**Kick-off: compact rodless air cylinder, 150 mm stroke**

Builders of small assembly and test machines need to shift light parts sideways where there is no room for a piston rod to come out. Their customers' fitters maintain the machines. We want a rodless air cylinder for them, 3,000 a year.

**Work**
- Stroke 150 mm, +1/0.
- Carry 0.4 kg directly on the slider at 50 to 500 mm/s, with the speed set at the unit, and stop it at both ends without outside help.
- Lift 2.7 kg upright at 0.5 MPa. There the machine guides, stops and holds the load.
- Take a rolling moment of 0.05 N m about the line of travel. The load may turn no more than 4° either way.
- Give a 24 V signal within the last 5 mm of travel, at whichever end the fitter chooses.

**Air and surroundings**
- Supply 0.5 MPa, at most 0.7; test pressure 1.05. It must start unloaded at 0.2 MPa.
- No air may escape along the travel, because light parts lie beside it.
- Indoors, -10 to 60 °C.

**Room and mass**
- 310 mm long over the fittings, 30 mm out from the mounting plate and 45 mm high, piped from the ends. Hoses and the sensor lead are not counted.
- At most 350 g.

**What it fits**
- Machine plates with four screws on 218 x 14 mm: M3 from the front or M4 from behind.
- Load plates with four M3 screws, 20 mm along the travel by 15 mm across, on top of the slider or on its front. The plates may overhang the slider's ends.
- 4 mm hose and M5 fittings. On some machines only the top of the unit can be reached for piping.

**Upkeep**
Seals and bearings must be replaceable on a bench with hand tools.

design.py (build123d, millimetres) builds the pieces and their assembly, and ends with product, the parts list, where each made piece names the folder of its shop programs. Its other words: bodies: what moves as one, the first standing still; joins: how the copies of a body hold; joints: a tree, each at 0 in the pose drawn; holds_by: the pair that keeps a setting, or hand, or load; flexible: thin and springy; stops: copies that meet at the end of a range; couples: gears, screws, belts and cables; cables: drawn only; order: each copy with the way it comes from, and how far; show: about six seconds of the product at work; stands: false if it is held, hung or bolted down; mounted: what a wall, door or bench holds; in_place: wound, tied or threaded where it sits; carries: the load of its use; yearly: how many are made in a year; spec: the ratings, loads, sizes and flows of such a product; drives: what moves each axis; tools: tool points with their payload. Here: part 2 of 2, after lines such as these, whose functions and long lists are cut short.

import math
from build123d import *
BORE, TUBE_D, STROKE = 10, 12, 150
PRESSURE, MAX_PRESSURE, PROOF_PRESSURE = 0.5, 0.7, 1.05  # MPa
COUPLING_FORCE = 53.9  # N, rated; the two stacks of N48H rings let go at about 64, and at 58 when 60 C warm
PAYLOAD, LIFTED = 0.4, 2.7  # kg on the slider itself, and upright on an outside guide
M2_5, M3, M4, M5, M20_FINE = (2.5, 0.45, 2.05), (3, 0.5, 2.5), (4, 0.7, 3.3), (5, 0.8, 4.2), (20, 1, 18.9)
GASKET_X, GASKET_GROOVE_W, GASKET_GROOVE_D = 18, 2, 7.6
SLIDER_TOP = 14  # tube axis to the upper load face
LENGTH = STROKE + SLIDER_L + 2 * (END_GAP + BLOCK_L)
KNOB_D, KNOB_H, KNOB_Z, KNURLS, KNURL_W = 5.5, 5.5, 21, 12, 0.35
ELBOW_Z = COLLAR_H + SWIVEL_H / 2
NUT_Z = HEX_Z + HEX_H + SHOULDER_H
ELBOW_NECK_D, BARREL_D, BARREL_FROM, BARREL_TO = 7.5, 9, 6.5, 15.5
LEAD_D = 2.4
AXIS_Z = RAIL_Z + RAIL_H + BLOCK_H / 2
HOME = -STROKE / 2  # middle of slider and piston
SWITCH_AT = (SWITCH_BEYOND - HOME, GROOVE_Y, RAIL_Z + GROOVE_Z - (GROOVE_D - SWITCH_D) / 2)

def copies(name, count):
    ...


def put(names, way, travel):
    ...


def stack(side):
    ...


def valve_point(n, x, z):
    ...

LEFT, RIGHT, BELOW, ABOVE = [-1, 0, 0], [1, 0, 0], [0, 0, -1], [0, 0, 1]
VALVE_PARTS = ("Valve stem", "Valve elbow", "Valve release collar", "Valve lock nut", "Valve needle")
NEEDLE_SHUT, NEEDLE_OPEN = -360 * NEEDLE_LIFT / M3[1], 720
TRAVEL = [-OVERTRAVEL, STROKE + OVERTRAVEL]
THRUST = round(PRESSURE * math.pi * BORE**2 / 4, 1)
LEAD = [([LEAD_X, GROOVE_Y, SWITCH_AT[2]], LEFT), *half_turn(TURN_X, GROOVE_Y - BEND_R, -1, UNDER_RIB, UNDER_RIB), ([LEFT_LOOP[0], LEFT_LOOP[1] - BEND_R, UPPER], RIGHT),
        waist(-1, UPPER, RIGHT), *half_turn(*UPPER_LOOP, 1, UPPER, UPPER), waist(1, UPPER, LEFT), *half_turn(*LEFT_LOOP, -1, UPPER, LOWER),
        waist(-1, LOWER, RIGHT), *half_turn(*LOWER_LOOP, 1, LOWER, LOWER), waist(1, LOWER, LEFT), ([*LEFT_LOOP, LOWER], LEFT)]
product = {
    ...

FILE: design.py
    "joints": [
        {"name": "stroke", "type": "slide", "on": "frame", "moves": "piston", "at": [HOME, 0, AXIS_Z], "axis": RIGHT, "range": TRAVEL},
        {"name": "slider travel", "type": "slide", "on": "frame", "moves": "slider", "at": [HOME, 0, AXIS_Z], "axis": RIGHT, "range": TRAVEL},
        *[{"name": f"{side} throttle", "type": "screw", "on": "frame", "moves": f"{side} needle", "at": valve_point(n, 0, NUT_Z), "axis": way, "pitch": M3[1], "range": [NEEDLE_SHUT, NEEDLE_OPEN],
           "holds_by": [f"Valve lock nut-{n + 1}", f"Valve needle-{n + 1}"]} for n, (side, way) in enumerate((("left", LEFT), ("right", RIGHT)))],
    ],
    # No teeth: the magnet stacks couple the slider to the piston through the tube's wall; it lags up to 1 mm under the thrust and lets go when overloaded
    "couples": [{"follows": "slider travel", "drive": "stroke", "ratio": 1, "between": ["Outer magnet-2", "Inner magnet-2"]}],
    "stops": [
        {"joint": "stroke", "at": TRAVEL[0], "between": ["Bumper-1", "Spigot-1"]},
        {"joint": "stroke", "at": TRAVEL[1], "between": ["Bumper-2", "Spigot-2"]},
    ],
    # Rated is the piston's thrust at 0.5 MPa, before the seal's friction; peak is what the coupling is rated to pass on
    "drives": [{"joint": "stroke", "by": ["Cylinder tube-1", "Piston end-1"], "rated": THRUST, "peak": COUPLING_FORCE, "speed": 500}],
    "tools": [{"on": "Slider body-1", "at": [HOME, 0, AXIS_Z + SLIDER_TOP], "payload_kg": PAYLOAD}],
    # Supply: compressed air, 0.16 to 0.7 MPa, from the host's five-port valve through 4 mm hose to each speed valve; the host's stop button dumps it
    # 24 V DC, 10 mA, from the host's controller to the auto switch by its three-core lead (plus, minus, output to 40 mA); no motor, brake or encoder
    "cables": [{"d": LEAD_D, "finish": "light grey plastic", "through": [["frame", point, way] for point, way in LEAD]}],
    "order": [
        {"group": "piston", "steps": [
            {"put": ["Piston end-1"]}, put("Piston wear ring-1", RIGHT, 10), put("Piston shaft-1", RIGHT, 10),
            *[put(name, RIGHT, 25) for name in stack("Inner")],
            {"group": "piston head", "steps": [{"put": ["Piston end-2"]}, put("Piston wear ring-2", LEFT, 10)]}, put("@piston head", RIGHT, 10),
            put("Piston seal-1", LEFT, 10), put("Bumper-1", LEFT, 10), put("Bumper-2", RIGHT, 10)]},
        {"group": "slider", "steps": [
            {"put": ["Slider body-1"]}, put("Circlip-1", LEFT, 10),
            *[put(name, RIGHT, 40) for name in ("Spacer-1", "Lubricant retainer-1", "Slider wear ring-1", *stack("Outer"), "Slider wear ring-2", "Lubricant retainer-2", "Spacer-2", "Circlip-2")],
            put("Sensing magnet-1", BELOW, 10), put(copies("Wear strip", 2), BELOW, 10)]},
        {"put": ["Cylinder tube-1"]}, put("@piston", LEFT, 50), put("@slider", LEFT, 50),
        put("Attachment ring-1", LEFT, 15), put("Attachment ring-2", RIGHT, 15), put("Tube stop ring-1", LEFT, 15), put("Tube stop ring-2", RIGHT, 15),
        *[step for n, block, out, inward in ((1, "Left", LEFT, RIGHT), (2, "Right", RIGHT, LEFT)) for step in (
            {"group": f"end cover {n}", "steps": [{"put": [f"{block} end block-1"]}, put(f"Spigot-{n}", inward, 10), put(f"Tube gasket-{n}", inward, 10), put(f"Port plug-{n}", ABOVE, 10)]},
            put(f"@end cover {n}", out, 20))],
        {"group": "switch rail", "steps": [{"put": ["Rail-1"]}, put("Rail plug-1", LEFT, 10), put("Rail plug-2", RIGHT, 10)]},
        put("@switch rail", BELOW, 15), put(copies("Rail screw", 4), BELOW, 20), put(copies("Ring set screw", 2), BELOW, 20),
        put([f"{name}-1" for name in VALVE_PARTS], LEFT, 10), put([f"{name}-2" for name in VALVE_PARTS], RIGHT, 10),
        # The switch goes in last, up through the window and along the groove
        {"put": ["Auto switch-1"], "path": [[-SWITCH_AT[0], 0, 0], [0, 0, -10]]}, put("Switch screw-1", BELOW, 10),
        {"put": ["Cable tie-1"], "in_place": "tied"},
    ],
    "show": [{"move": {"stroke": STROKE}, "seconds": 1.5}, {"move": {"stroke": 0}, "seconds": 1.5},
             {"move": {"left throttle": NEEDLE_OPEN, "right throttle": NEEDLE_OPEN}, "seconds": 1},
             {"move": {"stroke": STROKE}, "seconds": 0.7}, {"move": {"stroke": 0}, "seconds": 0.7}, {"move": {"left throttle": 0, "right throttle": 0}, "seconds": 0.6}],
    "carries": [{"on": ["Slider body-1"], "newtons": round(9.81 * PAYLOAD, 1)}],
    "stands": False,
    "mounted": ["Left end block-1", "Right end block-1"],
    "spec": {
        "size": [LENGTH + 2 * (KNOB_Z + KNOB_H), None, None],
        "grams": 300,
        "volts": 24,
        "mates": [["Left end block-1", "M5"], ["Right end block-1", "M5"], ["Left end block-1", "M4"], ["Right end block-1", "M4"], ["Slider body-1", "M3"]],
        "work": [{"drive": "stroke", "by": "fluid", "out": "slider travel", "travel": TRAVEL[1] - TRAVEL[0], "newtons": round(9.81 * LIFTED, 1), "rated": THRUST}],
        "loads": [{"in": "Cylinder tube-1", "bar": 10 * PROOF_PRESSURE}, {"on": "Slider body-1", "newtons": COUPLING_FORCE, "way": RIGHT, "at": [HOME, 0, AXIS_Z + SLIDER_TOP]}],
        # A shut needle stops the exhaust only: supply air passes it by the valve's own check seal
        "flows": [{"of": "air", "bar": 10 * MAX_PRESSURE, "in": valve_point(n, BARREL_TO, ELBOW_Z), "out": [side * (LENGTH / 2 - GASKET_X), 0, AXIS_Z],
                   "open": {f"{name} throttle": NEEDLE_OPEN}, "shut": {f"{name} throttle": NEEDLE_SHUT}, "bore": 1.5} for n, (name, side) in enumerate((("left", -1), ("right", 1)))],
    },
}
